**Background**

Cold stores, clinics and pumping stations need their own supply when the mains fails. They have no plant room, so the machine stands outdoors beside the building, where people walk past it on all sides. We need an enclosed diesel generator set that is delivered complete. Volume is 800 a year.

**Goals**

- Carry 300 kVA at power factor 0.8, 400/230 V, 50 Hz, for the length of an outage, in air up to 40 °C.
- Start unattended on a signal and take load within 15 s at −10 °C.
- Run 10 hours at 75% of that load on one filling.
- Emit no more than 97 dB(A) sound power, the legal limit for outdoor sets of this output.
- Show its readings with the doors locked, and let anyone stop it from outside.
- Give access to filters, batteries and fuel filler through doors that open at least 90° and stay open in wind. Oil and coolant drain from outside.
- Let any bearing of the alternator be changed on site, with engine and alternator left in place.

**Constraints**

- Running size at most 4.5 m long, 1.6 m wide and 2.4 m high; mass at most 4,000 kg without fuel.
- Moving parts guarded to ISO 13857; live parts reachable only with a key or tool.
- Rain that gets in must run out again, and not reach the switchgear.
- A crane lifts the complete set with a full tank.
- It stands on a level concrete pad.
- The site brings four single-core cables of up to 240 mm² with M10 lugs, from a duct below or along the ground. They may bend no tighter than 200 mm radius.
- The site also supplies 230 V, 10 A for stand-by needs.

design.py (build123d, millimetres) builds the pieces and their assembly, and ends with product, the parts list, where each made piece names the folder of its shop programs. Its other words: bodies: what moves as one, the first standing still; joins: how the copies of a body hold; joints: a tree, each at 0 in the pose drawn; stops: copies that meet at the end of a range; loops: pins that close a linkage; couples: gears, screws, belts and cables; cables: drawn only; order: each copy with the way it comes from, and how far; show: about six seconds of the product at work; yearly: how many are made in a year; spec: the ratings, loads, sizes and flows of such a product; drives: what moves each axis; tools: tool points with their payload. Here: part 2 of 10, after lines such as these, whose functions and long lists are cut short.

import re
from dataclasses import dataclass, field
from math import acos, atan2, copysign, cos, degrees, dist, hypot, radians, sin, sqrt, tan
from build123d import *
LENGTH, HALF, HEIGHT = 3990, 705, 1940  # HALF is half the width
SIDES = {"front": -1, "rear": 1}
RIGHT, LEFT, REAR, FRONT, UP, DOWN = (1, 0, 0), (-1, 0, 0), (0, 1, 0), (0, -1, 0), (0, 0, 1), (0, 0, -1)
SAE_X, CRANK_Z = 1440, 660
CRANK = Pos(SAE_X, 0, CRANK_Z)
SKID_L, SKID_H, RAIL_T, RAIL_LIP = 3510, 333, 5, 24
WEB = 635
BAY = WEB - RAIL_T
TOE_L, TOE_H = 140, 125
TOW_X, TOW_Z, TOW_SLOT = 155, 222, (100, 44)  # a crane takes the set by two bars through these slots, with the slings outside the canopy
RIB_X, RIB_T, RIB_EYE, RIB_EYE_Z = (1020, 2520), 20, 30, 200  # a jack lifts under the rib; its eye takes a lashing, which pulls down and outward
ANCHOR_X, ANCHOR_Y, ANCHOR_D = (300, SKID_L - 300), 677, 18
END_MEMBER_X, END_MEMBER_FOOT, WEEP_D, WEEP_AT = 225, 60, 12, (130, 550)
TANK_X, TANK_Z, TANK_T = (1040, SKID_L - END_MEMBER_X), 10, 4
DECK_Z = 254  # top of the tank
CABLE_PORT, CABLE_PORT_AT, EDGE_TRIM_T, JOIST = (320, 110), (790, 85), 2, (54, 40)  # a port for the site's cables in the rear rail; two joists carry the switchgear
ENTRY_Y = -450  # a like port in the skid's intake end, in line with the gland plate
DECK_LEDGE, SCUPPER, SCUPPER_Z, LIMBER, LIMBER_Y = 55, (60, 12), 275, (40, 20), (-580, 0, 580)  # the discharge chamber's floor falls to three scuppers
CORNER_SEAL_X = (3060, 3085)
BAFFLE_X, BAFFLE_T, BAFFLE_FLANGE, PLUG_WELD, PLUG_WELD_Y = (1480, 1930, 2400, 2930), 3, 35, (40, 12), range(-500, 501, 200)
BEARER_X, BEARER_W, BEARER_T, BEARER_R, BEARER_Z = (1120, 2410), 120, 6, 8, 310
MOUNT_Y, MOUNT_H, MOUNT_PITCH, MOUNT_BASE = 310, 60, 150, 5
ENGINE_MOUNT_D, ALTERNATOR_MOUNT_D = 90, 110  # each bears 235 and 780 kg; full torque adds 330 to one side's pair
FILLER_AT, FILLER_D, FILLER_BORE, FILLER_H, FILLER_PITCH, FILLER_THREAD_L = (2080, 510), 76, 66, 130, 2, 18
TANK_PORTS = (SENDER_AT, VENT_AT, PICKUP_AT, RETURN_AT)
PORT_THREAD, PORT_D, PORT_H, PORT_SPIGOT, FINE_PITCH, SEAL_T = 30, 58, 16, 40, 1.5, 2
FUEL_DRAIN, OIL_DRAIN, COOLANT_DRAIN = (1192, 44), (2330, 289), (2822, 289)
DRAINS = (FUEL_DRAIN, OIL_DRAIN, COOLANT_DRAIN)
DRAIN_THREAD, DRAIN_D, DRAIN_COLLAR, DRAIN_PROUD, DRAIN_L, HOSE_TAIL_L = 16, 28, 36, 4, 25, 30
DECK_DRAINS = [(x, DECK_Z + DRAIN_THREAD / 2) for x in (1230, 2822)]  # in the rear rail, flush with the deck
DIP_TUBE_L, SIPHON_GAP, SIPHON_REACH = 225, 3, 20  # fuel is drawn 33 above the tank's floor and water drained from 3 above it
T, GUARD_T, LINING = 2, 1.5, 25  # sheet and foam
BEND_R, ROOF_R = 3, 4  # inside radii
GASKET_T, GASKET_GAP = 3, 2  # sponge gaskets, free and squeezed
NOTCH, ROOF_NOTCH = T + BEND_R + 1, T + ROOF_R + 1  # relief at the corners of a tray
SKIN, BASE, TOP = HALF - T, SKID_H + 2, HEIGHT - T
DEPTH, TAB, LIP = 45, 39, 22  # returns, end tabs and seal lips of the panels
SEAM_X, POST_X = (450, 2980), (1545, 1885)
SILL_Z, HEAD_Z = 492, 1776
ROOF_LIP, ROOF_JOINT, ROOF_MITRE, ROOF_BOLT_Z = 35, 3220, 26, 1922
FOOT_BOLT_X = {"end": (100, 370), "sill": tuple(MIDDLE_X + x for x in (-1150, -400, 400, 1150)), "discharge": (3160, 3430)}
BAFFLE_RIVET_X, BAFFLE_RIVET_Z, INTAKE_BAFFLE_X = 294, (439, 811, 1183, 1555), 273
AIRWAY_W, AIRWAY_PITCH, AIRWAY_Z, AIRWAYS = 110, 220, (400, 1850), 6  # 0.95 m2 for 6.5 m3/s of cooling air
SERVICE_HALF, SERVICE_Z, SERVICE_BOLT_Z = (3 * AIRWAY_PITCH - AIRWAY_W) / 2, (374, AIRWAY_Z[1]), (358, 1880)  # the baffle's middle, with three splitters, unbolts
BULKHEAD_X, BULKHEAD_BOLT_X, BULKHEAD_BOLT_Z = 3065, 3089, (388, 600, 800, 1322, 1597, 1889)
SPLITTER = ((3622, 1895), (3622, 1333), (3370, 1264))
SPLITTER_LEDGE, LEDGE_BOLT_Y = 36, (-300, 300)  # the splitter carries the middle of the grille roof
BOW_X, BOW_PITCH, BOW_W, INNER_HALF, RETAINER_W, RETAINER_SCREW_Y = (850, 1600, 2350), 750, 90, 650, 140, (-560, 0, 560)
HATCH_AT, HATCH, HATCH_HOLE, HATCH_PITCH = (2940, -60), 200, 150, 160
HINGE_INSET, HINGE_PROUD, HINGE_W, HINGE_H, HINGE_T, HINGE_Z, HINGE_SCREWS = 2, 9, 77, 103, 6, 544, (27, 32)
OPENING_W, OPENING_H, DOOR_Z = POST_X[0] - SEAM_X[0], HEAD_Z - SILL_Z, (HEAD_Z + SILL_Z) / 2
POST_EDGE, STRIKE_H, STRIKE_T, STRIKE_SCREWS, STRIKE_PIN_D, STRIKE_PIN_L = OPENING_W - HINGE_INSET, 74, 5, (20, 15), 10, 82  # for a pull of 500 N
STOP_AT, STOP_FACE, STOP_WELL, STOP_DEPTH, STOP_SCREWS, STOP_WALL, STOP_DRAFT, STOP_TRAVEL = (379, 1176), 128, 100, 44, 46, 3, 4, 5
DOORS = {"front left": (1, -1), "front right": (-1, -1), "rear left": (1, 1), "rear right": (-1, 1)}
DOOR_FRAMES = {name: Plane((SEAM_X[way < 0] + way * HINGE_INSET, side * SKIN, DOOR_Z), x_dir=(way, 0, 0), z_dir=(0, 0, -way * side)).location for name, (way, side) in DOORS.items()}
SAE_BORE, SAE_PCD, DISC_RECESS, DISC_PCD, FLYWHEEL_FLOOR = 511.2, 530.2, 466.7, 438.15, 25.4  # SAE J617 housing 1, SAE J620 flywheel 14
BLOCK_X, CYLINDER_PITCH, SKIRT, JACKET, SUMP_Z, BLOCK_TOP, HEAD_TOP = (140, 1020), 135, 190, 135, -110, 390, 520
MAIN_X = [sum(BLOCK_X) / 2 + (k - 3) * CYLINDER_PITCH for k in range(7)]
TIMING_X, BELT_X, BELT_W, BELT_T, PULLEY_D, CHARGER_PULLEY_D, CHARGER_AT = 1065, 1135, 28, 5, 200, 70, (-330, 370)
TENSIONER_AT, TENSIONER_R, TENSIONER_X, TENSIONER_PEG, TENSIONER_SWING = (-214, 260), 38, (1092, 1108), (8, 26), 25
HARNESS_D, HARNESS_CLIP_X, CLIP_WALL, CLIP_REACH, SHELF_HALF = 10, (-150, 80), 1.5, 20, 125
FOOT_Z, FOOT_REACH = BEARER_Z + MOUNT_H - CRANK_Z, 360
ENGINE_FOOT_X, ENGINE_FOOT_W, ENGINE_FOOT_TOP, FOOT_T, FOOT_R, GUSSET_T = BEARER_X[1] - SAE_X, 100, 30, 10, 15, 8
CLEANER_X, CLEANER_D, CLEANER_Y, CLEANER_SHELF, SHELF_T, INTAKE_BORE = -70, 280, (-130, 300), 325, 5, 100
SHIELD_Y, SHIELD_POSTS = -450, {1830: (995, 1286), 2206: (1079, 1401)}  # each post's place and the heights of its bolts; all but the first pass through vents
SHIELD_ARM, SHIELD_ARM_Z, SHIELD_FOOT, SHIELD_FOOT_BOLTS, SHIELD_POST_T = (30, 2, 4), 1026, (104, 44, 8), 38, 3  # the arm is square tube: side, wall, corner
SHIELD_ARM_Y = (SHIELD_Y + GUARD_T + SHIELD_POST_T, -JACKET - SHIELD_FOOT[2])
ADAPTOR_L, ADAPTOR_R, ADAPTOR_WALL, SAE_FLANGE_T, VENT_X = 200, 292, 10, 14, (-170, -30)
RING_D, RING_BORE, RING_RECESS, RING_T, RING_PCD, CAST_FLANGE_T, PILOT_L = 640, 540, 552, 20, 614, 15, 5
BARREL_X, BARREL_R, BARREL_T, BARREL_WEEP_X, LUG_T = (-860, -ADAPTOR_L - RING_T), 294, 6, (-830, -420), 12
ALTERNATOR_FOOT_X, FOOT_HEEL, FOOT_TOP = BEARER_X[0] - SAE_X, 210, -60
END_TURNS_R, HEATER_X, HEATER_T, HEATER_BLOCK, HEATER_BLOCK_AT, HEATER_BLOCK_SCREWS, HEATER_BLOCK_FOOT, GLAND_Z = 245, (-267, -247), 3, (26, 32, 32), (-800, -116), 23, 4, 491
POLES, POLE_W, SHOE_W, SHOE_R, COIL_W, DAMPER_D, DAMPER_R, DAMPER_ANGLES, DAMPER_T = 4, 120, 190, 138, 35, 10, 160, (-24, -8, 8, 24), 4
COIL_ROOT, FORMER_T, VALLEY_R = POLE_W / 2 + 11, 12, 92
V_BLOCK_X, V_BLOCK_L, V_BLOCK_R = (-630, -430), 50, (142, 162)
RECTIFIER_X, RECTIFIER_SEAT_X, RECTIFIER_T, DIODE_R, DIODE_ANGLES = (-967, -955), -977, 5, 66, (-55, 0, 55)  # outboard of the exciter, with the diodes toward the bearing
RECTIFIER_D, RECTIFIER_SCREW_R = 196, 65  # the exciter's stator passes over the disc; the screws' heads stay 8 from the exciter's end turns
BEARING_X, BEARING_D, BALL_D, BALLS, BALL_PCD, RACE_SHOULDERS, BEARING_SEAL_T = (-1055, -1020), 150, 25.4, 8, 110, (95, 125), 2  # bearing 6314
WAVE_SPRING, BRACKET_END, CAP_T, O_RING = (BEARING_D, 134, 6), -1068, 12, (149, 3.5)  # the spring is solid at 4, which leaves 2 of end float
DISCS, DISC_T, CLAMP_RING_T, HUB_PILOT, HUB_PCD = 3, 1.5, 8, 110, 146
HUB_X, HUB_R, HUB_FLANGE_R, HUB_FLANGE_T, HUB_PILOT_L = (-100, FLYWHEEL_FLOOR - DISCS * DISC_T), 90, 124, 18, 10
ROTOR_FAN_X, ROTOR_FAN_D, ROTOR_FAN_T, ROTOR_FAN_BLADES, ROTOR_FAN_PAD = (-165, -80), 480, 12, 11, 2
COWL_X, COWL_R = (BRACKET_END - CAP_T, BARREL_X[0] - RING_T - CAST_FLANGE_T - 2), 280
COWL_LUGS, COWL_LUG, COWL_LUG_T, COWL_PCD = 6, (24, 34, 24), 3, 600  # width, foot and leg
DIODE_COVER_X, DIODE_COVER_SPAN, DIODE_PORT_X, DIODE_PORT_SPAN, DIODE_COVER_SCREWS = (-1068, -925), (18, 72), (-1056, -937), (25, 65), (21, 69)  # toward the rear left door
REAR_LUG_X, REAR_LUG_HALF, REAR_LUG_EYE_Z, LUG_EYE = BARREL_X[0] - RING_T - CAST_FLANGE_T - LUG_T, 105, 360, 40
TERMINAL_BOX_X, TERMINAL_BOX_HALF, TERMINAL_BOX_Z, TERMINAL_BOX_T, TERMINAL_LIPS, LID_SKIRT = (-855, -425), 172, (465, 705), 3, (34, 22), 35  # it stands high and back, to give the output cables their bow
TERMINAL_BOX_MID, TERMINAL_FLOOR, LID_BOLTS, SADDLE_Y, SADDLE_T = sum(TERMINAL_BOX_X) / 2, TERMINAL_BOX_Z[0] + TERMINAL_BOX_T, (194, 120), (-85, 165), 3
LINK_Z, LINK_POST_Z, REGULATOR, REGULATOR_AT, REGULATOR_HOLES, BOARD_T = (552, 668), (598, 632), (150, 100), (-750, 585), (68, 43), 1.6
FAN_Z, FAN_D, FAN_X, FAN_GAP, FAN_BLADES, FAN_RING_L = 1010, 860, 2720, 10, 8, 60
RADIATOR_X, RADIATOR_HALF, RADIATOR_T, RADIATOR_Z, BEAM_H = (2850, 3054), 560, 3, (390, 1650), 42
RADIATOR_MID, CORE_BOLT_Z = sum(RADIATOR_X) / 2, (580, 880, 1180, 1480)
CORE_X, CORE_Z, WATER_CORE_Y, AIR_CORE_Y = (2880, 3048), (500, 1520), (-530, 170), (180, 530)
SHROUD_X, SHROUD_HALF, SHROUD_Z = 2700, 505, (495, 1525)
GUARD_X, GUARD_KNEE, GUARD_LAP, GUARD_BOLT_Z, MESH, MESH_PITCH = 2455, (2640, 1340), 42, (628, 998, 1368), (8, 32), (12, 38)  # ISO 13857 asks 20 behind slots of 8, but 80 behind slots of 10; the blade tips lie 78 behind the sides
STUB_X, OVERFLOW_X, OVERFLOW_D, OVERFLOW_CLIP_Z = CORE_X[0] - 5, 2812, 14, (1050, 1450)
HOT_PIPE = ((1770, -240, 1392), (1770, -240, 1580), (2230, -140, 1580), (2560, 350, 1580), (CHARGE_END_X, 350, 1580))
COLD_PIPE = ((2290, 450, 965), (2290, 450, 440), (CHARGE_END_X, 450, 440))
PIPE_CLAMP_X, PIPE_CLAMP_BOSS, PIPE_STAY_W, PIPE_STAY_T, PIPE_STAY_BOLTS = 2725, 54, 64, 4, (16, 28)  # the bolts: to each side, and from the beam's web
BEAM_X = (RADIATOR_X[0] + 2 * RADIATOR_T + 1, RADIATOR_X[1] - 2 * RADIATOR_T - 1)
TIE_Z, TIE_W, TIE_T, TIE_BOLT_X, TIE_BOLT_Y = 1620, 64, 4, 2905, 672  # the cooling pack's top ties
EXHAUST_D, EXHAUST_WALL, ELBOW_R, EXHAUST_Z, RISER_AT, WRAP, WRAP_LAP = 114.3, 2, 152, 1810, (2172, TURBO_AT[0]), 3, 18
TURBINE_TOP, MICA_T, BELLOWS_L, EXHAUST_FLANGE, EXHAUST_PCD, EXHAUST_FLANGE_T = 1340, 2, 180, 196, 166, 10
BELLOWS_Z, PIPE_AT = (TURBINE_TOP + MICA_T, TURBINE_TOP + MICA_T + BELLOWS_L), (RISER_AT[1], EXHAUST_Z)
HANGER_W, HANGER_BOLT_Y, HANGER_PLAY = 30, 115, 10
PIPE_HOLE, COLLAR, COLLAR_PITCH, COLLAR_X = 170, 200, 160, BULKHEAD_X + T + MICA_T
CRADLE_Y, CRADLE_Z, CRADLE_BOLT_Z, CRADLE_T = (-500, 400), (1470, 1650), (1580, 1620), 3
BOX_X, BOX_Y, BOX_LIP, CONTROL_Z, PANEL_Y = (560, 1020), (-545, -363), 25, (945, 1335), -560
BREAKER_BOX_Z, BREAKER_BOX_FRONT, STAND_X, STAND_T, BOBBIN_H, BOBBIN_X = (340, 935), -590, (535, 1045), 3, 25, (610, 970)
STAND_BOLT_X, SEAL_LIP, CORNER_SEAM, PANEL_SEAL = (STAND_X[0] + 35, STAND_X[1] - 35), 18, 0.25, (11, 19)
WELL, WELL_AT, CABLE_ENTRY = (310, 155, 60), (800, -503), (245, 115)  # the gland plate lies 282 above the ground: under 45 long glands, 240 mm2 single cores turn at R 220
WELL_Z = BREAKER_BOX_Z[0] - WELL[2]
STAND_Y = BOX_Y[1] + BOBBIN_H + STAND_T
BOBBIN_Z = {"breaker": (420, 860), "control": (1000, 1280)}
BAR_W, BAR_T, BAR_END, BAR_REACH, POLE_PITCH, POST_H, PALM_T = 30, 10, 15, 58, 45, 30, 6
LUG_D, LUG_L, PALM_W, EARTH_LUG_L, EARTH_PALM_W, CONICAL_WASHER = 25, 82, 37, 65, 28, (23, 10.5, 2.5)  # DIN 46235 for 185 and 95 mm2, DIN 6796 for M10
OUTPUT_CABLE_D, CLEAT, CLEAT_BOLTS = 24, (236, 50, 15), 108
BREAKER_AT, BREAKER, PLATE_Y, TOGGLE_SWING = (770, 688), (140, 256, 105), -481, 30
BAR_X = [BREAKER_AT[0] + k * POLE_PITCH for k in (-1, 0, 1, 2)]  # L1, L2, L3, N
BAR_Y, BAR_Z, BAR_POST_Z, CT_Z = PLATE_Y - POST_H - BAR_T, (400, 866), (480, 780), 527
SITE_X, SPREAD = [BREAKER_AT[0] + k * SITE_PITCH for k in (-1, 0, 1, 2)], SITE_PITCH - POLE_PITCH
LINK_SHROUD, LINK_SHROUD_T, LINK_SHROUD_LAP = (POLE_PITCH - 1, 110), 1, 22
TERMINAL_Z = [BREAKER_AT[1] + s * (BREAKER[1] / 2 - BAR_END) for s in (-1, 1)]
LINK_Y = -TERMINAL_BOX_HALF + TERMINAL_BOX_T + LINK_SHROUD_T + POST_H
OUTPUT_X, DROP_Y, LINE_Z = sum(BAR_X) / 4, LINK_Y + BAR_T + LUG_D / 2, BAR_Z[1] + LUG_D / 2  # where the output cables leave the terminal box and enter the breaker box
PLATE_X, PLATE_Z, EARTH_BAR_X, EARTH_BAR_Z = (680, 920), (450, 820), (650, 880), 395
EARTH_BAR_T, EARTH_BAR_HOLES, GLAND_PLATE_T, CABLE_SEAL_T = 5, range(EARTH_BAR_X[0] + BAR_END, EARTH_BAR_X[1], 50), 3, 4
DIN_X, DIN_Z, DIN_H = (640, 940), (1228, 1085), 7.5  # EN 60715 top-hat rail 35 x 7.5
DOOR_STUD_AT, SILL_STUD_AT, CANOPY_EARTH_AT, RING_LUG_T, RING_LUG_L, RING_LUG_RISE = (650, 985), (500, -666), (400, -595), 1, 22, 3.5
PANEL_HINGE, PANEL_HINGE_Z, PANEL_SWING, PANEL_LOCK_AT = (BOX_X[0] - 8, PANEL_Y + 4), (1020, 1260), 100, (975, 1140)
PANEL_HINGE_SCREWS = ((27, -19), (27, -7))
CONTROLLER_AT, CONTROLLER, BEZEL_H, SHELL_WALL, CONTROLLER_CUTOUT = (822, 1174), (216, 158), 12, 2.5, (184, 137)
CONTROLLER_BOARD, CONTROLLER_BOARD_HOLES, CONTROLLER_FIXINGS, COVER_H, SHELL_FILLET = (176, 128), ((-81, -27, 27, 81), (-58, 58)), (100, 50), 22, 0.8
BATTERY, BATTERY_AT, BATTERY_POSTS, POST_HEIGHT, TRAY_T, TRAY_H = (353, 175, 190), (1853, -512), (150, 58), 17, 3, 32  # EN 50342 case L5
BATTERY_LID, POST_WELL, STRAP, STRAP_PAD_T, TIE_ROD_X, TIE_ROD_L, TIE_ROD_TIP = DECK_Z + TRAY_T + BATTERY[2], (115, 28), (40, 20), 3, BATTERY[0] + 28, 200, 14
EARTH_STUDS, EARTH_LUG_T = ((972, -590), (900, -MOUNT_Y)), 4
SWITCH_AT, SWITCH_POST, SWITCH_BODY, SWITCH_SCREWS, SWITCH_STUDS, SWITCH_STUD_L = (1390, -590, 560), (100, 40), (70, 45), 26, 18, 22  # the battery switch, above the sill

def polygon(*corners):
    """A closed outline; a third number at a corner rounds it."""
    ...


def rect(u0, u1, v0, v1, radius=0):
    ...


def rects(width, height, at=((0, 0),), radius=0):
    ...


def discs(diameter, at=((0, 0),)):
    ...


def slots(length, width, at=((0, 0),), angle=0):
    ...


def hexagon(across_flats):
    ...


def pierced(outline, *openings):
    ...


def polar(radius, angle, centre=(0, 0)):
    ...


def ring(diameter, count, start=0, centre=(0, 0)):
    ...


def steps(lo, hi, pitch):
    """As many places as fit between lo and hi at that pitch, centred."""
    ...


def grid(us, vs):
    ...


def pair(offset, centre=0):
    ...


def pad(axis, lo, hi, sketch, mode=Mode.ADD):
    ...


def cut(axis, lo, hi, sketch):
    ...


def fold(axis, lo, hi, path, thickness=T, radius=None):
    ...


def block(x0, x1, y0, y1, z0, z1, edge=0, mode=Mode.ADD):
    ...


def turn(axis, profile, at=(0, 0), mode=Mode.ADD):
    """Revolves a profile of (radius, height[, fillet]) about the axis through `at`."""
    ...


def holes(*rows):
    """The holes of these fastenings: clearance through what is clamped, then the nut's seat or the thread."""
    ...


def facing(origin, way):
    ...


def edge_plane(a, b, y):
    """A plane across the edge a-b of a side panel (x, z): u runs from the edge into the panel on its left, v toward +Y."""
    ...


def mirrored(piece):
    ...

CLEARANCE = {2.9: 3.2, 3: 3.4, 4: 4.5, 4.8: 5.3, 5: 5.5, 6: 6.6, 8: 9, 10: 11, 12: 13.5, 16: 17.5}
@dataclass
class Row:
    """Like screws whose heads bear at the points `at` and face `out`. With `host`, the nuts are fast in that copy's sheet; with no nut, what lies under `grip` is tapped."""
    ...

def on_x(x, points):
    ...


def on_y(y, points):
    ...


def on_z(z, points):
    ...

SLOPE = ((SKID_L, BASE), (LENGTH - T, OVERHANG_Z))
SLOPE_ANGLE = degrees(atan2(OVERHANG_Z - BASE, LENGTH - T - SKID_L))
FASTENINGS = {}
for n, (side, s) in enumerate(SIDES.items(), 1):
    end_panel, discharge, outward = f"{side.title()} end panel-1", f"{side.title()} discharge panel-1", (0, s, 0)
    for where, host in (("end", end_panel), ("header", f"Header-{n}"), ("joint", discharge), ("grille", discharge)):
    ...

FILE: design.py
DOOR_LEAVES = dict(zip(DOORS, ("Window door-1", "Door-1", "Door-2", "Door-3")))
HINGE_SCREW_Z = [z + dz for z in pair(HINGE_Z) for dz in pair(HINGE_SCREWS[1])]
for n, (door, (way, s)) in enumerate(DOORS.items(), 1):
    jamb_screws = grid([DOOR_FRAMES[door].position.X - way * HINGE_SCREWS[0]], [DOOR_Z + z for z in HINGE_SCREW_Z])
    FASTENINGS |= {
        f"{door} jamb": Row("Hinge screw M6x16", on_y(s * (SKIN + HINGE_T), jamb_screws), (0, s, 0), HINGE_T + T),
        f"{door} hinges": Row("Hinge screw M6x16", on_y(-HINGE_T, grid([HINGE_SCREWS[0]], HINGE_SCREW_Z)), FRONT, HINGE_T + T, frame=DOOR_FRAMES[door]),
        f"{door} strike": Row("Strike screw M5x10", on_x(POST_EDGE, grid(STRIKE_SCREWS[:1], pair(STRIKE_SCREWS[1]))), LEFT, T + STRIKE_T, "Clinch nut M5", f"Strike-{n}", STRIKE_T, DOOR_FRAMES[door]),
    }
for n, (x, host) in enumerate(zip(BEARER_X, ("Bearer-1", "Engine bearer-1")), 1):
    FASTENINGS[f"mounts {n}"] = Row("Bolt M12x25", on_z(BEARER_Z + MOUNT_BASE, [(x, y) for mount in pair(MOUNT_Y) for y in pair(MOUNT_PITCH / 2, mount)]), UP, MOUNT_BASE + BEARER_T, "Weld nut M12", host, BEARER_T)
ROOF_END_Y = (-450, 0, 450)
FASTENINGS |= {
    "service panel": Row("Flange bolt M8x16", on_x(INTAKE_BAFFLE_X - T, grid(pair(AIRWAY_PITCH / 2), SERVICE_BOLT_Z)), LEFT, 2 * T, "Clinch nut M8", "Intake baffle-1"),
    "roof intake end": Row("Flange bolt M6x12", on_z(HEIGHT, grid([DEPTH - 10], ROOF_END_Y)), UP, 2 * T + GASKET_GAP, "Clinch nut M6", "Intake wall-1"),
    "roof discharge end": Row("Flange bolt M6x12", on_x(LENGTH, grid(ROOF_END_Y, [ROOF_BOLT_Z])), RIGHT, 2 * T, "Clinch nut M6", "Discharge wall-1"),
    "roof splitter": Row("Flange bolt M6x12", on_z(HEIGHT, grid([SPLITTER[0][0] + SPLITTER_LEDGE / 2], LEDGE_BOLT_Y)), UP, 2 * T, "Clinch nut M6", "Splitter-1"),
    "hatch": Row("Flange bolt M6x12", on_z(HEIGHT + GASKET_GAP + T, grid(pair(HATCH_PITCH / 2, HATCH_AT[0]), pair(HATCH_PITCH / 2, HATCH_AT[1]))), UP, 2 * T + GASKET_GAP, "Clinch nut M6", "Roof-1"),
    "retainers": Row("Tapping screw 4.8x13", on_z(TOP - LINING - GUARD_T, grid(BOW_X, RETAINER_SCREW_Y)), DOWN, GUARD_T),
    "hanger": Row("Flange bolt M8x16", on_z(TOP - LINING - GUARD_T - T, grid(BOW_X[-1:], pair(HANGER_BOLT_Y, RISER_AT[1]))), DOWN, GUARD_T + 2 * T, "Clinch nut M8", f"Roof bow-{len(BOW_X)}"),
    "collar": Row("Flange bolt M6x12", on_x(COLLAR_X + GUARD_T, grid(*[pair(COLLAR_PITCH / 2, middle) for middle in PIPE_AT])), RIGHT, GUARD_T + MICA_T + T, "Clinch nut M6", "Bulkhead-1"),
    "stop recess": Row("Pan screw M5x12", on_y(-SKIN - GASKET_GAP - STOP_WALL, grid(pair(STOP_SCREWS, STOP_AT[0]), pair(STOP_SCREWS, STOP_AT[1]))), FRONT, STOP_WALL + GASKET_GAP + T, "Clinch nut M5", "Front end panel-1"),
    "radiator feet": Row("Bolt M12x25", on_z(BEARER_Z + RADIATOR_T, grid(pair(25, RADIATOR_MID), pair(RADIATOR_HALF + 30))), UP, RADIATOR_T + BEARER_T, "Weld nut M12", "Radiator bearer-1", BEARER_T),
    "cradle bulkhead": Row("Flange bolt M8x16", on_x(BULKHEAD_X + T + CRADLE_T, grid([y + 28 for y in CRADLE_Y], CRADLE_BOLT_Z)), RIGHT, T + CRADLE_T, "Clinch nut M8", "Bulkhead-1"),
    "cradle splitter": Row("Flange bolt M8x16", on_x(SPLITTER[0][0] - T - CRADLE_T, grid([y + 28 for y in CRADLE_Y], CRADLE_BOLT_Z)), LEFT, T + CRADLE_T, "Clinch nut M8", "Splitter-1"),
}

REAR_FACE = BARREL_X[0] - RING_T
LINK_X = [x - SAE_X for x in BAR_X]
LINK_POSTS = grid(LINK_X, LINK_POST_Z)
SCREEN_ANGLES = (30, -30, 150, 210)
DIODE_COVER_ROWS = [f"diode cover {angle}" for angle in DIODE_COVER_SCREWS]
for side, s in SIDES.items():
    FASTENINGS |= {
        f"{side} engine foot": Row("Bolt M12x30", on_y(s * (SKIRT + FOOT_T), grid(pair(24, ENGINE_FOOT_X), (-70, 0))), (0, s, 0), FOOT_T, frame=CRANK),
        f"{side} harness clips": Row("Flange bolt M6x12", on_y(s * (SHELF_HALF + 1), grid(HARNESS_CLIP_X, [CLEANER_SHELF - CLIP_REACH])), (0, s, 0), 1 + SHELF_T, "Clinch nut M6", "Cleaner shelf-1", SHELF_T, CRANK),
        f"{side} fan guard": Row("Flange bolt M6x12", on_y(s * (SHROUD_HALF + GUARD_T), grid([SHROUD_X + 22], GUARD_BOLT_Z)), (0, s, 0), GUARD_T + T, "Clinch nut M6", "Shroud-1"),
        f"{side} shroud": Row("Flange bolt M8x16", on_x(RADIATOR_X[0] - T, grid([s * (RADIATOR_HALF - 28)], steps(*SHROUD_Z, 400))), LEFT, T + RADIATOR_T, "Clinch nut M8", f"Radiator side-{1 + (s > 0)}", RADIATOR_T),
        f"{side} tie radiator": Row("Flange bolt M8x16", on_y(s * (RADIATOR_HALF + TIE_T), grid([TIE_BOLT_X], pair(TIE_W / 4, TIE_Z))), (0, s, 0), TIE_T + RADIATOR_T, "Clinch nut M8", f"Radiator side-{1 + (s > 0)}", RADIATOR_T),
        f"{side} tie bulkhead": Row("Flange bolt M8x16", on_x(BULKHEAD_X - TIE_T, grid([s * TIE_BOLT_Y], pair(TIE_W / 4, TIE_Z))), LEFT, TIE_T + T, "Clinch nut M8", "Bulkhead-1"),
    }
    for n, z in enumerate((RADIATOR_Z[0] - 24, RADIATOR_Z[1] + 24), 1):
        FASTENINGS[f"{side} beam {n}"] = Row("Flange bolt M8x16", on_y(s * RADIATOR_HALF, grid(pair(55, RADIATOR_MID), [z])), (0, s, 0), 2 * RADIATOR_T, "Clinch nut M8", f"Radiator beam-{n}", RADIATOR_T)
for core, (near, far), s in (("water", WATER_CORE_Y, -1), ("air", AIR_CORE_Y, 1)):
    FASTENINGS[f"{core} core side"] = Row("Flange bolt M8x16", on_y(s * RADIATOR_HALF, grid([RADIATOR_MID], CORE_BOLT_Z)), (0, s, 0), RADIATOR_T)
    for end, z, out in (("foot", RADIATOR_Z[0] - RADIATOR_T, DOWN), ("head", RADIATOR_Z[1] + RADIATOR_T, UP)):
        FASTENINGS[f"{core} core {end}"] = Row("Flange bolt M8x20", on_z(z, grid([RADIATOR_MID], (near + 70, far - 70))), out, RADIATOR_T)
for n, (route, z, s) in enumerate(zip((COLD_PIPE, HOT_PIPE), RADIATOR_Z, (-1, 1)), 1):
    FASTENINGS |= {
        f"pipe stay {n}": Row("Flange bolt M8x16", on_x(BEAM_X[0] - PIPE_STAY_T, grid(pair(PIPE_STAY_BOLTS[0], route[-1][1]), [z + s * PIPE_STAY_BOLTS[1]])), LEFT, PIPE_STAY_T + RADIATOR_T,
                              "Clinch nut M8", f"Radiator beam-{n}", RADIATOR_T),
        f"pipe clamp {n}": Row("Flange bolt M8x12", [(PIPE_CLAMP_X, route[-1][1], route[-1][2] + s * (PIPE_CLAMP_BOSS + PIPE_STAY_T))], (0, 0, s), PIPE_STAY_T),
    }
VALLEYS = range(45, 360, 360 // POLES)
for angle in VALLEYS:
    FASTENINGS[f"valley {angle}"] = Row("Flange bolt M8x90", [(x, *polar(V_BLOCK_R[1], angle)) for x in V_BLOCK_X], (0, *polar(1, angle)), V_BLOCK_R[1] - VALLEY_R, frame=CRANK)
VALLEY_ROWS = [f"valley {angle}" for angle in VALLEYS]
for angle in SCREEN_ANGLES:
    FASTENINGS[f"screen {angle}"] = Row("Flange bolt M6x12", [(x, *polar(ADAPTOR_R + GUARD_T, angle)) for x in pair(50, sum(VENT_X) / 2)], (0, *polar(1, angle)), GUARD_T, frame=CRANK)
FASTENINGS |= {
    "engine mounts": Row("Bolt M16x35", on_z(FOOT_Z + FOOT_T, grid([ENGINE_FOOT_X], pair(MOUNT_Y))), UP, FOOT_T, frame=CRANK),
    "alternator mounts": Row("Bolt M16x35", on_z(FOOT_Z + FOOT_T, grid([ALTERNATOR_FOOT_X], pair(MOUNT_Y))), UP, FOOT_T, frame=CRANK),
    "housing": Row("Bolt M10x35", on_x(-SAE_FLANGE_T, ring(SAE_PCD, 12, 15)), LEFT, SAE_FLANGE_T, frame=CRANK),
    "flywheel": Row("Bolt M12x25", on_x(HUB_X[1], ring(DISC_PCD, 8, 22.5)), LEFT, DISCS * DISC_T, frame=CRANK),
    "hub": Row("Bolt M16x35", on_x(FLYWHEEL_FLOOR + CLAMP_RING_T, ring(HUB_PCD, 8, 22.5)), RIGHT, CLAMP_RING_T + DISCS * DISC_T, frame=CRANK),
    "rotor fan": Row("Bolt M10x30", on_x(ROTOR_FAN_X[1] - ROTOR_FAN_T, ring(2 * HUB_R + 36, 6)), LEFT, ROTOR_FAN_T, frame=CRANK),
    "adaptor": Row("Bolt M12x30", on_x(CAST_FLANGE_T - ADAPTOR_L, ring(RING_PCD, 12, 15)), RIGHT, CAST_FLANGE_T, frame=CRANK),
    "end bracket": Row("Bolt M12x30", on_x(REAR_FACE - CAST_FLANGE_T, ring(RING_PCD, 12, 75)[2:]), LEFT, CAST_FLANGE_T, frame=CRANK),
    "rear lug": Row("Bolt M12x45", on_x(REAR_LUG_X, ring(RING_PCD, 12, 75)[:2]), LEFT, LUG_T + CAST_FLANGE_T, frame=CRANK),
    "cowl": Row("Flange bolt M8x16", on_x(REAR_FACE - CAST_FLANGE_T - COWL_LUG_T, ring(COWL_PCD, COWL_LUGS)), LEFT, COWL_LUG_T, frame=CRANK),
    **{f"diode cover {angle}": Row("Pan screw M5x12", [(x, *polar(COWL_R + GUARD_T, angle)) for x in pair(45, sum(DIODE_COVER_X) / 2)], (0, *polar(1, angle)), 2 * GUARD_T, "Clinch nut M5", "Inlet cowl-1", GUARD_T, CRANK)
       for angle in DIODE_COVER_SCREWS},
    "bearing cap": Row("Bolt M8x30", on_x(COWL_X[0] - GUARD_T, ring(BEARING_D + 26, 4, 45)), LEFT, CAP_T + GUARD_T, frame=CRANK),
    "rectifier": Row("Pan screw M5x25", on_x(RECTIFIER_X[1], [polar(RECTIFIER_SCREW_R, a + b) for a in (0, 180) for b in pair(27.5)]), RIGHT, RECTIFIER_X[1] - RECTIFIER_X[0] + RECTIFIER_T, "Nut M5", frame=CRANK),
    "terminal box": Row("Flange bolt M8x16", on_z(TERMINAL_FLOOR, grid(pair(160, TERMINAL_BOX_MID), (SADDLE_Y[0] + 35, SADDLE_Y[1] - 35))), UP, TERMINAL_BOX_T + SADDLE_T, "Clinch nut M8", "Saddle-1", SADDLE_T, CRANK),
    "terminal lid": Row("Flange bolt M6x12", on_z(TERMINAL_BOX_Z[1] + GASKET_GAP + T, grid(pair(LID_BOLTS[0], TERMINAL_BOX_MID), pair(LID_BOLTS[1]))), UP, T + GASKET_GAP + TERMINAL_BOX_T,
                        "Clinch nut M6", "Terminal box-1", TERMINAL_BOX_T, CRANK),
    "link cleat": Row("Flange bolt M6x25", on_z(TERMINAL_FLOOR + CLEAT[2], grid(pair(CLEAT_BOLTS, OUTPUT_X - SAE_X), [DROP_Y])), UP, CLEAT[2] + TERMINAL_BOX_T, "Clinch nut M6", "Terminal box-1", TERMINAL_BOX_T, CRANK),
    "heater block": Row("Pan screw M4x12", on_z(TERMINAL_FLOOR + HEATER_BLOCK_FOOT, grid(HEATER_BLOCK_AT[:1], pair(HEATER_BLOCK_SCREWS, HEATER_BLOCK_AT[1]))), UP, HEATER_BLOCK_FOOT + TERMINAL_BOX_T,
                        "Clinch nut M4", "Terminal box-1", TERMINAL_BOX_T, CRANK),
    "link posts": Row("Flange bolt M8x12", on_y(-TERMINAL_BOX_HALF, LINK_POSTS), FRONT, TERMINAL_BOX_T + LINK_SHROUD_T, frame=CRANK),
    "links": Row("Flange bolt M8x20", on_y(LINK_Y + BAR_T, LINK_POSTS), REAR, BAR_T, frame=CRANK),
    "link cables": Row("Bolt M10x30", on_y(LINK_Y + BAR_T + PALM_T, grid(LINK_X, [LINK_Z[0] + BAR_END])), REAR, BAR_T + PALM_T, "Washer nut M10", frame=CRANK),
    "link leads": Row("Bolt M10x30", on_z(LINK_Z[1] + PALM_T, grid(LINK_X, [LINK_Y + BAR_REACH - BAR_END])), UP, BAR_T + PALM_T, "Washer nut M10", frame=CRANK),
    "shelf": Row("Bolt M10x25", on_z(CLEANER_SHELF + SHELF_T, grid((50, 110), pair(60))), UP, SHELF_T, frame=CRANK),
    "air cleaner": Row("Flange bolt M8x20", on_z(CLEANER_SHELF + 2 * SHELF_T, grid(pair(95, CLEANER_X), pair(70))), UP, 2 * SHELF_T, "Clinch nut M8", "Cleaner shelf-1", SHELF_T, CRANK),
    "heater": Row("Flange bolt M8x20", on_y(SKIRT + 6, grid((MAIN_X[2], MAIN_X[4]), [0])), REAR, 6, frame=CRANK),
    "shield brackets": Row("Flange bolt M8x20", on_y(SHIELD_ARM_Y[1], [(x - SAE_X, SHIELD_ARM_Z - CRANK_Z) for post in SHIELD_POSTS for x in pair(SHIELD_FOOT_BOLTS, post)]), FRONT, SHIELD_FOOT[2], frame=CRANK),
    "fan": Row("Bolt M10x25", on_x(FAN_X - SAE_X + 5, ring(100, 6, centre=(0, FAN_Z - CRANK_Z))), RIGHT, 5, frame=CRANK),
    "tensioner": Row("Bolt M10x60", on_x(TENSIONER_X[1], [TENSIONER_AT]), RIGHT, TENSIONER_X[1] - TIMING_X, frame=CRANK),
    "bellows": Row("Bolt M10x30", on_z(BELLOWS_Z[0] - CRANK_Z + EXHAUST_FLANGE_T, ring(EXHAUST_PCD, 4, 45, (RISER_AT[0] - SAE_X, RISER_AT[1]))), UP, EXHAUST_FLANGE_T + MICA_T, frame=CRANK),
    **{f"{post} shield post": Row("Flange bolt M8x16", on_y(SHIELD_Y, grid([x], heights)), FRONT, GUARD_T + SHIELD_POST_T, "Clinch nut M8", f"{post.title()} shield post-1", SHIELD_POST_T)
       for post, (x, heights) in zip(("short", "tall"), SHIELD_POSTS.items())},
    "overflow": Row("Flange bolt M6x12", on_y(-SHROUD_HALF - 1, grid([OVERFLOW_X - CLIP_REACH], OVERFLOW_CLIP_Z)), FRONT, 1 + T, "Clinch nut M6", "Shroud-1"),
    "belt guard": Row("Flange bolt M6x12", on_y(-SHROUD_HALF - 2 * GUARD_T, ((2614, 978), (2474, 620), (2540, 1167))), FRONT, 2 * GUARD_T, "Clinch nut M6", "Front guard side-1", GUARD_T),
}

BOX_BACK = BOX_Y[1] - T
BAR_POSTS = [*grid(SITE_X, BAR_POST_Z[:1]), (BAR_X[3], BAR_POST_Z[1])]
CONTROLLER_FACE = facing((CONTROLLER_AT[0], PANEL_Y, CONTROLLER_AT[1]), FRONT)
REGULATOR_FACE = CRANK * facing((REGULATOR_AT[0], TERMINAL_BOX_HALF - 10, REGULATOR_AT[1]), FRONT)
SWITCH_FACE = facing(SWITCH_AT, FRONT)
for box, zs in BOBBIN_Z.items():
    FASTENINGS[f"{box} box"] = Row("Flange bolt M8x12", on_y(BOX_BACK, grid(BOBBIN_X, zs)), FRONT, T)
    FASTENINGS[f"{box} bobbins"] = Row("Flange bolt M8x12", on_y(STAND_Y, grid(BOBBIN_X, zs)), REAR, STAND_T)
FASTENINGS |= {
    "stand": Row("Flange bolt M8x16", on_z(DECK_Z + STAND_T, grid(STAND_BOLT_X, (STAND_Y - 50, PANEL_Y + 30))), UP, STAND_T + BAFFLE_T, "Clinch nut M8", "Bay floor-1", BAFFLE_T),
    "breaker plate": Row("Flange bolt M6x12", on_y(BOX_BACK - T, grid((PLATE_X[0] - 20, PLATE_X[1] + 20), (PLATE_Z[0] + 30, PLATE_Z[1] - 30))), FRONT, 2 * T, "Clinch nut M6", "Breaker box-1"),
    "breaker": Row("Pan screw M5x12", on_y(PLATE_Y + T, grid(pair(POLE_PITCH / 2, BREAKER_AT[0]), pair(100, BREAKER_AT[1]))), REAR, T),
    "transformers": Row("Pan screw M4x8", on_y(PLATE_Y + T, grid(BAR_X[:3], [CT_Z])), REAR, T),
    "bar posts": Row("Flange bolt M8x12", on_y(PLATE_Y + T, BAR_POSTS), REAR, T),
    "bars": Row("Flange bolt M8x20", on_y(BAR_Y, BAR_POSTS), FRONT, BAR_T),
    "breaker terminals": Row("Bolt M10x25", on_y(BAR_Y - CONICAL_WASHER[2], grid(BAR_X[:3], TERMINAL_Z)), FRONT, CONICAL_WASHER[2] + BAR_T),
    "line cleat": Row("Flange bolt M6x25", on_y(BOX_BACK - CLEAT[2], grid(pair(CLEAT_BOLTS, OUTPUT_X), [LINE_Z])), FRONT, CLEAT[2] + T, "Clinch nut M6", "Breaker box-1"),
    "line lugs": Row("Bolt M10x30", on_z(BAR_Z[1] + PALM_T + RING_LUG_T, grid(BAR_X, [BAR_Y + BAR_REACH - BAR_END])), UP, BAR_T + PALM_T + RING_LUG_T, "Washer nut M10"),
    "earth bar": Row("Flange bolt M8x16", [(EARTH_BAR_X[0] + BAR_END, BOX_BACK - EARTH_BAR_T, EARTH_BAR_Z)], FRONT, EARTH_BAR_T + T, "Clinch nut M8", "Breaker box-1"),
    "site earth": Row("Flange bolt M8x20", on_y(BOX_BACK - EARTH_BAR_T, grid(EARTH_BAR_HOLES[1:3], [EARTH_BAR_Z])), FRONT, EARTH_BAR_T + T, "Clinch nut M8", "Breaker box-1"),  # free for the site's earth and the neutral's link
    "earth lead": Row("Flange bolt M8x20", [(EARTH_BAR_X[1] - BAR_END, BOX_BACK - EARTH_BAR_T - EARTH_LUG_T, EARTH_BAR_Z)], FRONT, EARTH_LUG_T + EARTH_BAR_T + T, "Clinch nut M8", "Breaker box-1"),
    "panel earth": Row("Flange bolt M8x16", [(EARTH_BAR_HOLES[3], BOX_BACK - EARTH_BAR_T - RING_LUG_T, EARTH_BAR_Z)], FRONT, RING_LUG_T + EARTH_BAR_T + T, "Clinch nut M8", "Breaker box-1"),
    "frame earth": Row("Bolt M8x30", [(ALTERNATOR_FOOT_X - BEARER_W / 2 - EARTH_LUG_T, -MOUNT_Y, FOOT_Z + 55)], LEFT, EARTH_LUG_T + FOOT_T, "Washer nut M8", frame=CRANK),
    "earth stud": Row("Flange bolt M8x16", on_z(DECK_Z + EARTH_LUG_T, EARTH_STUDS), UP, EARTH_LUG_T + BAFFLE_T, "Clinch nut M8", "Bay floor-1", BAFFLE_T),
    "canopy earth": Row("Flange bolt M8x16", on_z(DECK_Z + RING_LUG_T, [CANOPY_EARTH_AT]), UP, RING_LUG_T + BAFFLE_T, "Clinch nut M8", "Bay floor-1", BAFFLE_T),
    "gland plate": Row("Flange bolt M6x12", on_z(WELL_Z + T + GLAND_PLATE_T, grid(pair(CABLE_ENTRY[0] / 2 + 13, WELL_AT[0]), pair(45, WELL_AT[1]))), UP, GLAND_PLATE_T + T, "Clinch nut M6", "Cable well-1"),
    "breaker cover": Row("Flange bolt M6x12", on_y(BREAKER_BOX_FRONT - GASKET_GAP - T, grid((BOX_X[0] + 15, BOX_X[1] - 15), steps(*BREAKER_BOX_Z, 250))), FRONT, 2 * T + GASKET_GAP, "Clinch nut M6", "Breaker box-1"),

    "control hinges": Row("Pan screw M4x12", on_x(PANEL_HINGE[0], [(PANEL_HINGE[1] + y, hinge_z + z) for hinge_z in PANEL_HINGE_Z for y, z in PANEL_HINGE_SCREWS]), LEFT, 8 + T, "Clinch nut M4", "Control box-1"),
    "rails": Row("Pan screw M5x12", on_y(BOX_BACK - 1, grid(pair(137.5, sum(DIN_X) / 2), DIN_Z)), FRONT, 1 + T, "Clinch nut M5", "Control box-1"),
    "battery strap": Row("Tie rod M8x200", on_z(DECK_Z + TRAY_H - TIE_ROD_TIP + TIE_ROD_L, grid(pair(TIE_ROD_X, BATTERY_AT[0]), BATTERY_AT[1:])), UP, TIE_ROD_L - TIE_ROD_TIP + TRAY_T, "Clinch nut M8", "Battery tray-1", TRAY_T),
    "battery switch": Row("Pan screw M5x12", on_z(0, grid(pair(SWITCH_SCREWS), pair(SWITCH_SCREWS))), UP, TRAY_T, frame=SWITCH_FACE),
    "controller": Row("Tapping screw 2.9x13", on_z(-GUARD_T - SHELL_WALL, grid(*map(pair, CONTROLLER_FIXINGS))), DOWN, GUARD_T + SHELL_WALL, frame=CONTROLLER_FACE),
    "controller board": Row("Tapping screw 2.9x9.5", on_z(-BOARD_T, grid(*CONTROLLER_BOARD_HOLES)), DOWN, BOARD_T, frame=CONTROLLER_FACE),
    "regulator": Row("Pan screw M4x8", on_z(BOARD_T, grid(*map(pair, REGULATOR_HOLES))), UP, BOARD_T, frame=REGULATOR_FACE),
}


# ================================================================ Skid and tank
def rail_blank():
    top = [(-WEB + RAIL_T, SKID_H), (-HALF, SKID_H), (-HALF, SKID_H - RAIL_LIP)]
    with BuildPart() as rail:
        fold("x", 0, SKID_L, [(-BAY, 3 * RAIL_T), *top], RAIL_T)
        fold("x", TOE_L, SKID_L - TOE_L, [(-HALF, 0), (-BAY, 0), (-BAY, TOE_H)], RAIL_T)
        for end, way in ((0, 1), (SKID_L, -1)):
            cut("y", -WEB, -BAY, polygon((end, TOE_H), (end, 3 * RAIL_T), (end + way * TOE_L, 3 * RAIL_T)))
            cut("y", -WEB, -BAY, slots(*TOW_SLOT, [(end + way * TOW_X, TOW_Z)]))
        cut("z", 0, RAIL_T, discs(ANCHOR_D, grid(ANCHOR_X, [-ANCHOR_Y])))
        holes(*[f"front foot {where}" for where in FOOT_BOLT_X])
    return rail.part


def make_front_rail():
    with BuildPart() as rail:
        add(rail_blank())
        cut("y", -WEB, -BAY, discs(DRAIN_D + 0.4, DRAINS))
    return rail.part


def make_rear_rail():
    with BuildPart() as rail:
        add(mirrored(rail_blank()))
        cut("y", BAY, WEB, slots(*CABLE_PORT, [CABLE_PORT_AT]))
        cut("y", BAY, WEB, discs(DRAIN_THREAD, DECK_DRAINS))
    return rail.part


def make_edge_trim():
    def outline(extra):
        return slots(*[size + 2 * extra for size in CABLE_PORT], [CABLE_PORT_AT])

    with BuildPart() as trim:
        pad("y", BAY - EDGE_TRIM_T, WEB, pierced(outline(0), outline(-EDGE_TRIM_T)))
        pad("y", WEB, WEB + EDGE_TRIM_T, pierced(outline(10), outline(-EDGE_TRIM_T)))
    return trim.part


def make_lifting_rib():
    width, top = HALF - WEB - 2 * RAIL_T, SKID_H - RAIL_T
    with BuildPart() as rib:
        pad("x", *pair(RIB_T / 2), pierced(polygon((8, RAIL_T), (width, RAIL_T), (width, top), (8, top), (0, top - 8), (0, RAIL_T + 8)), discs(RIB_EYE, [(width / 2, RIB_EYE_Z)])))
    return rib.part


def end_member_blank():
    with BuildPart() as member:
        fold("y", -BAY, BAY, [(0, SKID_H - RAIL_LIP), (0, SKID_H), (END_MEMBER_X, SKID_H), (END_MEMBER_X, 0), (END_MEMBER_X - END_MEMBER_FOOT, 0)], RAIL_T)
        cut("z", SKID_H - RAIL_T, SKID_H, discs(WEEP_D, grid(WEEP_AT[:1], pair(WEEP_AT[1]))))  # rain that passes louvres or grille leaves here
    return member.part


def make_end_member():
    """Closes the tank. Above it, the discharge deck drains through its scuppers to the open air"""
    with BuildPart() as member:
        add(end_member_blank())
        cut("x", END_MEMBER_X - RAIL_T, END_MEMBER_X, rects(*SCUPPER, grid(LIMBER_Y, [SCUPPER_Z + SCUPPER[1] / 2]), 3))
    return member.part


def make_entry_member():
    """The member at the intake end. The site's cables pass it, and run straight to their bend under the gland plate"""
    with BuildPart() as member:
        add(end_member_blank())
        cut("x", END_MEMBER_X - RAIL_T, END_MEMBER_X, slots(*CABLE_PORT, [(ENTRY_Y, CABLE_PORT_AT[1])]))
    return member.part


def make_tank_floor():
    with BuildPart() as floor:
        fold("y", -BAY, BAY, [(TANK_X[0], DECK_Z - TANK_T), (TANK_X[0], TANK_Z), (TANK_X[1], TANK_Z)], TANK_T)
    return floor.part


def make_tank_top():
    with BuildPart() as top:
        pad("z", DECK_Z - TANK_T, DECK_Z, pierced(rect(*TANK_X, -BAY, BAY), discs(FILLER_BORE, [FILLER_AT]), discs(PORT_SPIGOT + 0.4, TANK_PORTS)))
        cut("z", DECK_Z - TANK_T, DECK_Z, slots(*PLUG_WELD, grid([x + (BAFFLE_FLANGE + BAFFLE_T) / 2 for x in BAFFLE_X], PLUG_WELD_Y), 90))  # welded shut on the baffles, which so tie top to floor
    return top.part


def make_tank_baffle():
    low, high, flange, half = TANK_Z + TANK_T, DECK_Z - TANK_T, BAFFLE_FLANGE, BAY - 40
    with BuildPart() as baffle:
        fold("y", -half, half, [(flange, low), (0, low), (0, high), (flange, high)], BAFFLE_T)
        cut("x", 0, BAFFLE_T, discs(90, grid(steps(-480, 480, 192), [(low + high) / 2])))
    return baffle.part


def bearer_blank(x, row, limber_holes=()):
    with BuildPart() as bearer:
        left, right = pair(BEARER_W / 2, x)
        fold("y", -BAY, BAY, [(left, DECK_Z), (left, BEARER_Z), (right, BEARER_Z), (right, DECK_Z)], BEARER_T, BEARER_R)
        for y in limber_holes:
            cut("x", left, right, rect(*pair(LIMBER[0] / 2, y), *pair(LIMBER[1], DECK_Z), 10))
        holes(row)
    return bearer.part


def make_bearer():
    """Under the alternator. Welded tight, it keeps what is spilt on the deck from the switchgear's bay"""
    return bearer_blank(BEARER_X[0], "mounts 1")


def make_engine_bearer():
    return bearer_blank(BEARER_X[1], "mounts 2", LIMBER_Y)


def make_radiator_bearer():
    return bearer_blank(RADIATOR_MID, "radiator feet", LIMBER_Y)


def make_discharge_deck():
    """A ledge for the bulkhead, and a gutter that takes the rain from the whole chamber. It is welded tight on all four sides"""
    with BuildPart() as deck:
        fold("y", -BAY, BAY, [(BULKHEAD_X, DECK_Z), (BULKHEAD_X, SKID_H), (BULKHEAD_X + DECK_LEDGE, SKID_H), (TANK_X[1], SCUPPER_Z)], BAFFLE_T)
    return deck.part


def make_corner_seal():
    """Bedded in sealant, it fills what lies under the bulkhead between its foot and the side panel, down to the deck's weld"""
    bend, gasket, wall, top, low = 2 * RAIL_T, SKIN - DEPTH, SKIN - T, BASE + NOTCH, SKID_H - BAFFLE_T
    with BuildSketch() as section:
        add(polygon((BAY, low), (BAY + bend, low), (BAY + bend, SKID_H), (gasket, SKID_H), (gasket, BASE + T), (wall, BASE + T, BEND_R), (wall, top), (BAY, top)))
        add(discs(2 * bend, [(BAY + bend, SKID_H - bend)]), mode=Mode.SUBTRACT)
    with BuildPart() as seal:
        pad("x", *CORNER_SEAL_X, section.sketch)
    return seal.part


def make_filler_neck():
    r, bore, root, run_out = FILLER_D / 2, FILLER_BORE / 2, FILLER_D / 2 - 0.75 * FILLER_PITCH, FILLER_H - FILLER_THREAD_L
    with BuildPart() as neck:
        turn("z", [(bore, 0), (r, 0), (r, FILLER_H - r + root), (root, FILLER_H), (bore, FILLER_H)])
        cut("z", run_out - 2 * FILLER_PITCH, run_out, pierced(discs(FILLER_D), discs(2 * root)))
    return neck.part


def washer(outer, bore, thickness):
    with BuildPart() as flat_ring:
        pad("z", 0, thickness, pierced(discs(outer), discs(bore)))
    return flat_ring.part


def make_filler_seal():
    return washer(FILLER_D - 0.4, FILLER_BORE - 4, 1.25 * SEAL_T)  # squeezed by a fifth


def make_port_seal():
    return washer(PORT_THREAD + 8, PORT_THREAD + 0.3, SEAL_T)


def make_filler_cap():
    r = FILLER_D / 2
    with BuildPart() as cap:
        turn("z", [(0, 0), (r, 0), (r, -16), (r + 6, -16), (r + 6, 8, 4), (0, 8)])
        block(-r, r, -7, 7, 4, 22, edge=3)
    return cap.part


def make_tank_boss():
    r, bore, spigot = PORT_D / 2, PORT_THREAD / 2, PORT_SPIGOT / 2
    with BuildPart() as boss:
        turn("z", [(bore, -TANK_T), (spigot - 1, -TANK_T), (spigot, 1 - TANK_T), (spigot, 0), (r, 0), (r, PORT_H - 1), (r - 1, PORT_H), (bore, PORT_H)])
    return boss.part


def port_fitting():
    pad("z", -PORT_H, 0, discs(PORT_THREAD))
    pad("z", 0, 12, hexagon(41))


def make_level_sender():
    with BuildPart() as sender:
        port_fitting()
        turn("z", [(0, -235), (6, -235), (6, -225), (14, -225, 4), (14, -190, 4), (6, -190), (6, 12), (20, 12), (20, 30, 4), (0, 30)])
    return sender.part


def make_tank_vent():
    with BuildPart() as vent:
        port_fitting()
        turn("z", [(0, 12), (11, 12), (11, 110), (24, 110), (24, 135, 8), (0, 135)])
        cut("z", -PORT_H, 125, discs(14))
        cut("x", -24, 24, discs(8, [(0, 118)]))
    return vent.part


def make_dip_tube():
    with BuildPart() as tube:
        port_fitting()
        pad("z", -DIP_TUBE_L, 40, discs(14))
        cut("z", -DIP_TUBE_L, 40, discs(10))
    return tube.part


def make_drain_boss():
    r, bore, collar, inner = DRAIN_D / 2, DRAIN_THREAD / 2, DRAIN_COLLAR / 2, DRAIN_PROUD - DRAIN_L
    with BuildPart() as boss:
        turn("z", [(bore, DRAIN_PROUD), (collar - 1, DRAIN_PROUD), (collar, DRAIN_PROUD - 1), (collar, 0), (r, 0), (r, inner + 1), (r - 1, inner), (bore, inner)])
    return boss.part


def make_hose_tail():
    with BuildPart() as tail:
        turn("z", [(0, -10), (DRAIN_THREAD / 2, -10), (DRAIN_THREAD / 2, 8), (6, 8), (6, HOSE_TAIL_L - 6), (7, HOSE_TAIL_L - 6), (5.5, HOSE_TAIL_L), (0, HOSE_TAIL_L)])
        pad("z", 0, 8, hexagon(22))
        cut("z", -10, HOSE_TAIL_L, discs(9))
    return tail.part


def make_drain_elbow():
    """Inside the tank it turns the drain down to the floor, so that the fuel's head drives water and sludge out first"""
    mouth = FUEL_DRAIN[1] - TANK_Z - TANK_T - SIPHON_GAP
    with BuildPart() as elbow:
        pad("z", -10, SIPHON_REACH, discs(DRAIN_THREAD))
        pad("z", 0, 6, hexagon(22))
        block(-9.5, 9.5, -9.5, 9.5, *pair(9.5, SIPHON_REACH), edge=1)
        pad("y", 0, mouth, discs(15, [(0, SIPHON_REACH)]))
        cut("z", -10, SIPHON_REACH, discs(9))
        cut("y", -6, mouth, discs(11, [(0, SIPHON_REACH)]))
    return elbow.part


def make_drain_plug():
    with BuildPart() as plug:
        turn("z", [(0, -12), (DRAIN_THREAD / 2, -12), (DRAIN_THREAD / 2, 0), (14, 0), (14, 3), (0, 3)])
        pad("z", 3, 11, hexagon(22))
    return plug.part


def vibration_mount(d):
    r = d / 2
    with BuildPart() as mount:
        pad("z", 0, MOUNT_BASE, pierced(rects(d, MOUNT_PITCH + 40, radius=30), discs(CLEARANCE[12], grid([0], pair(MOUNT_PITCH / 2)))))
        turn("z", [(0, MOUNT_BASE), (r - 2, MOUNT_BASE), (r - 9, 36), (r, 36), (r, MOUNT_H, 8), (8, MOUNT_H), (8, 30), (0, 30)])
    return mount.part


def make_mount():
    return vibration_mount(ENGINE_MOUNT_D)


def make_alternator_mount():
    return vibration_mount(ALTERNATOR_MOUNT_D)


def make_side_gasket():
    with BuildPart() as gasket:
        pad("z", SKID_H, BASE, rect(T, SKID_L, -HALF + 2 * RAIL_T, -SKIN + DEPTH))
        holes(*[f"front foot {where}" for where in FOOT_BOLT_X])
    return gasket.part


def make_end_gasket():
    with BuildPart() as gasket:
        pad("z", SKID_H, BASE, rect(10, 40, -BAY, BAY))
    return gasket.part


# ================================================================ Canopy
def seal_lip(x, way):
    """The return and lip at an upright edge of a door opening, which lies toward `way`."""
    y = -SKIN + DEPTH - T
    fold("z", SILL_Z + LIP + 1, HEAD_Z - LIP - 1, [(x - way * LIP, -SKIN), (x, -SKIN), (x, y), (x + way * LIP, y)])


def end_panel_blank():
    left, right = 2 * T, SEAM_X[0]
    with BuildPart() as panel:
        fold("z", BASE + NOTCH, TOP - NOTCH, [(left, -SKIN + DEPTH), (left, -SKIN), (right, -SKIN), (right, -SKIN + TAB)])
        fold("x", left + NOTCH, right - NOTCH, [(-SKIN + DEPTH, BASE), (-SKIN, BASE), (-SKIN, TOP), (-SKIN + DEPTH, TOP)])
        seal_lip(right, 1)
        holes(*[f"front {row}" for row in ("roof end", "foot end", "sill left", "header left", "intake wall", "intake baffle", "left jamb")])
    return panel.part


def make_front_end_panel():
    with BuildPart() as panel:
        add(end_panel_blank())
        cut("y", -SKIN, -SKIN + T, discs(STOP_WELL + 2 * STOP_WALL + 1, [STOP_AT]))
        holes("stop recess")
    return panel.part


def make_rear_end_panel():
    return mirrored(end_panel_blank())


def make_front_discharge_panel():
    left, right = SEAM_X[1], LENGTH - 2 * T
    start = polar(T + NOTCH, SLOPE_ANGLE + 90, SLOPE[0])
    toe = start[0] + (BASE + NOTCH - start[1]) / tan(radians(SLOPE_ANGLE))
    knee = start[1] + (right - NOTCH - start[0]) * tan(radians(SLOPE_ANGLE))
    with BuildPart() as panel:
        pad("y", -SKIN, -SKIN + T, polygon((left + NOTCH, BASE + NOTCH), (toe, BASE + NOTCH), (right - NOTCH, knee), (right - NOTCH, TOP - NOTCH), (left + NOTCH, TOP - NOTCH)))
        fold("z", BASE + NOTCH, TOP - NOTCH, [(left + LIP, -SKIN), (left, -SKIN), (left, -SKIN + TAB)])
        fold("z", knee + NOTCH, TOP - NOTCH, [(right - LIP, -SKIN), (right, -SKIN), (right, -SKIN + DEPTH)])
        fold("x", left + NOTCH, right - NOTCH, [(-SKIN, TOP - LIP), (-SKIN, TOP), (-SKIN + DEPTH, TOP)])
        fold("x", left + NOTCH, toe - NOTCH, [(-SKIN, BASE + LIP), (-SKIN, BASE), (-SKIN + DEPTH, BASE)])
        fold(edge_plane(*SLOPE, -SKIN), 3 * NOTCH, dist(*SLOPE) - NOTCH, [(T + 2 * NOTCH, 0), (T, 0), (T, DEPTH)])
        seal_lip(left, -1)
        holes(*[f"front {row}" for row in ("roof joint", "roof grille", "foot discharge", "sill right", "header right", "bulkhead", "splitter", "discharge wall", "slope", "right jamb")])
    return panel.part


def make_rear_discharge_panel():
    return mirrored(make_front_discharge_panel())
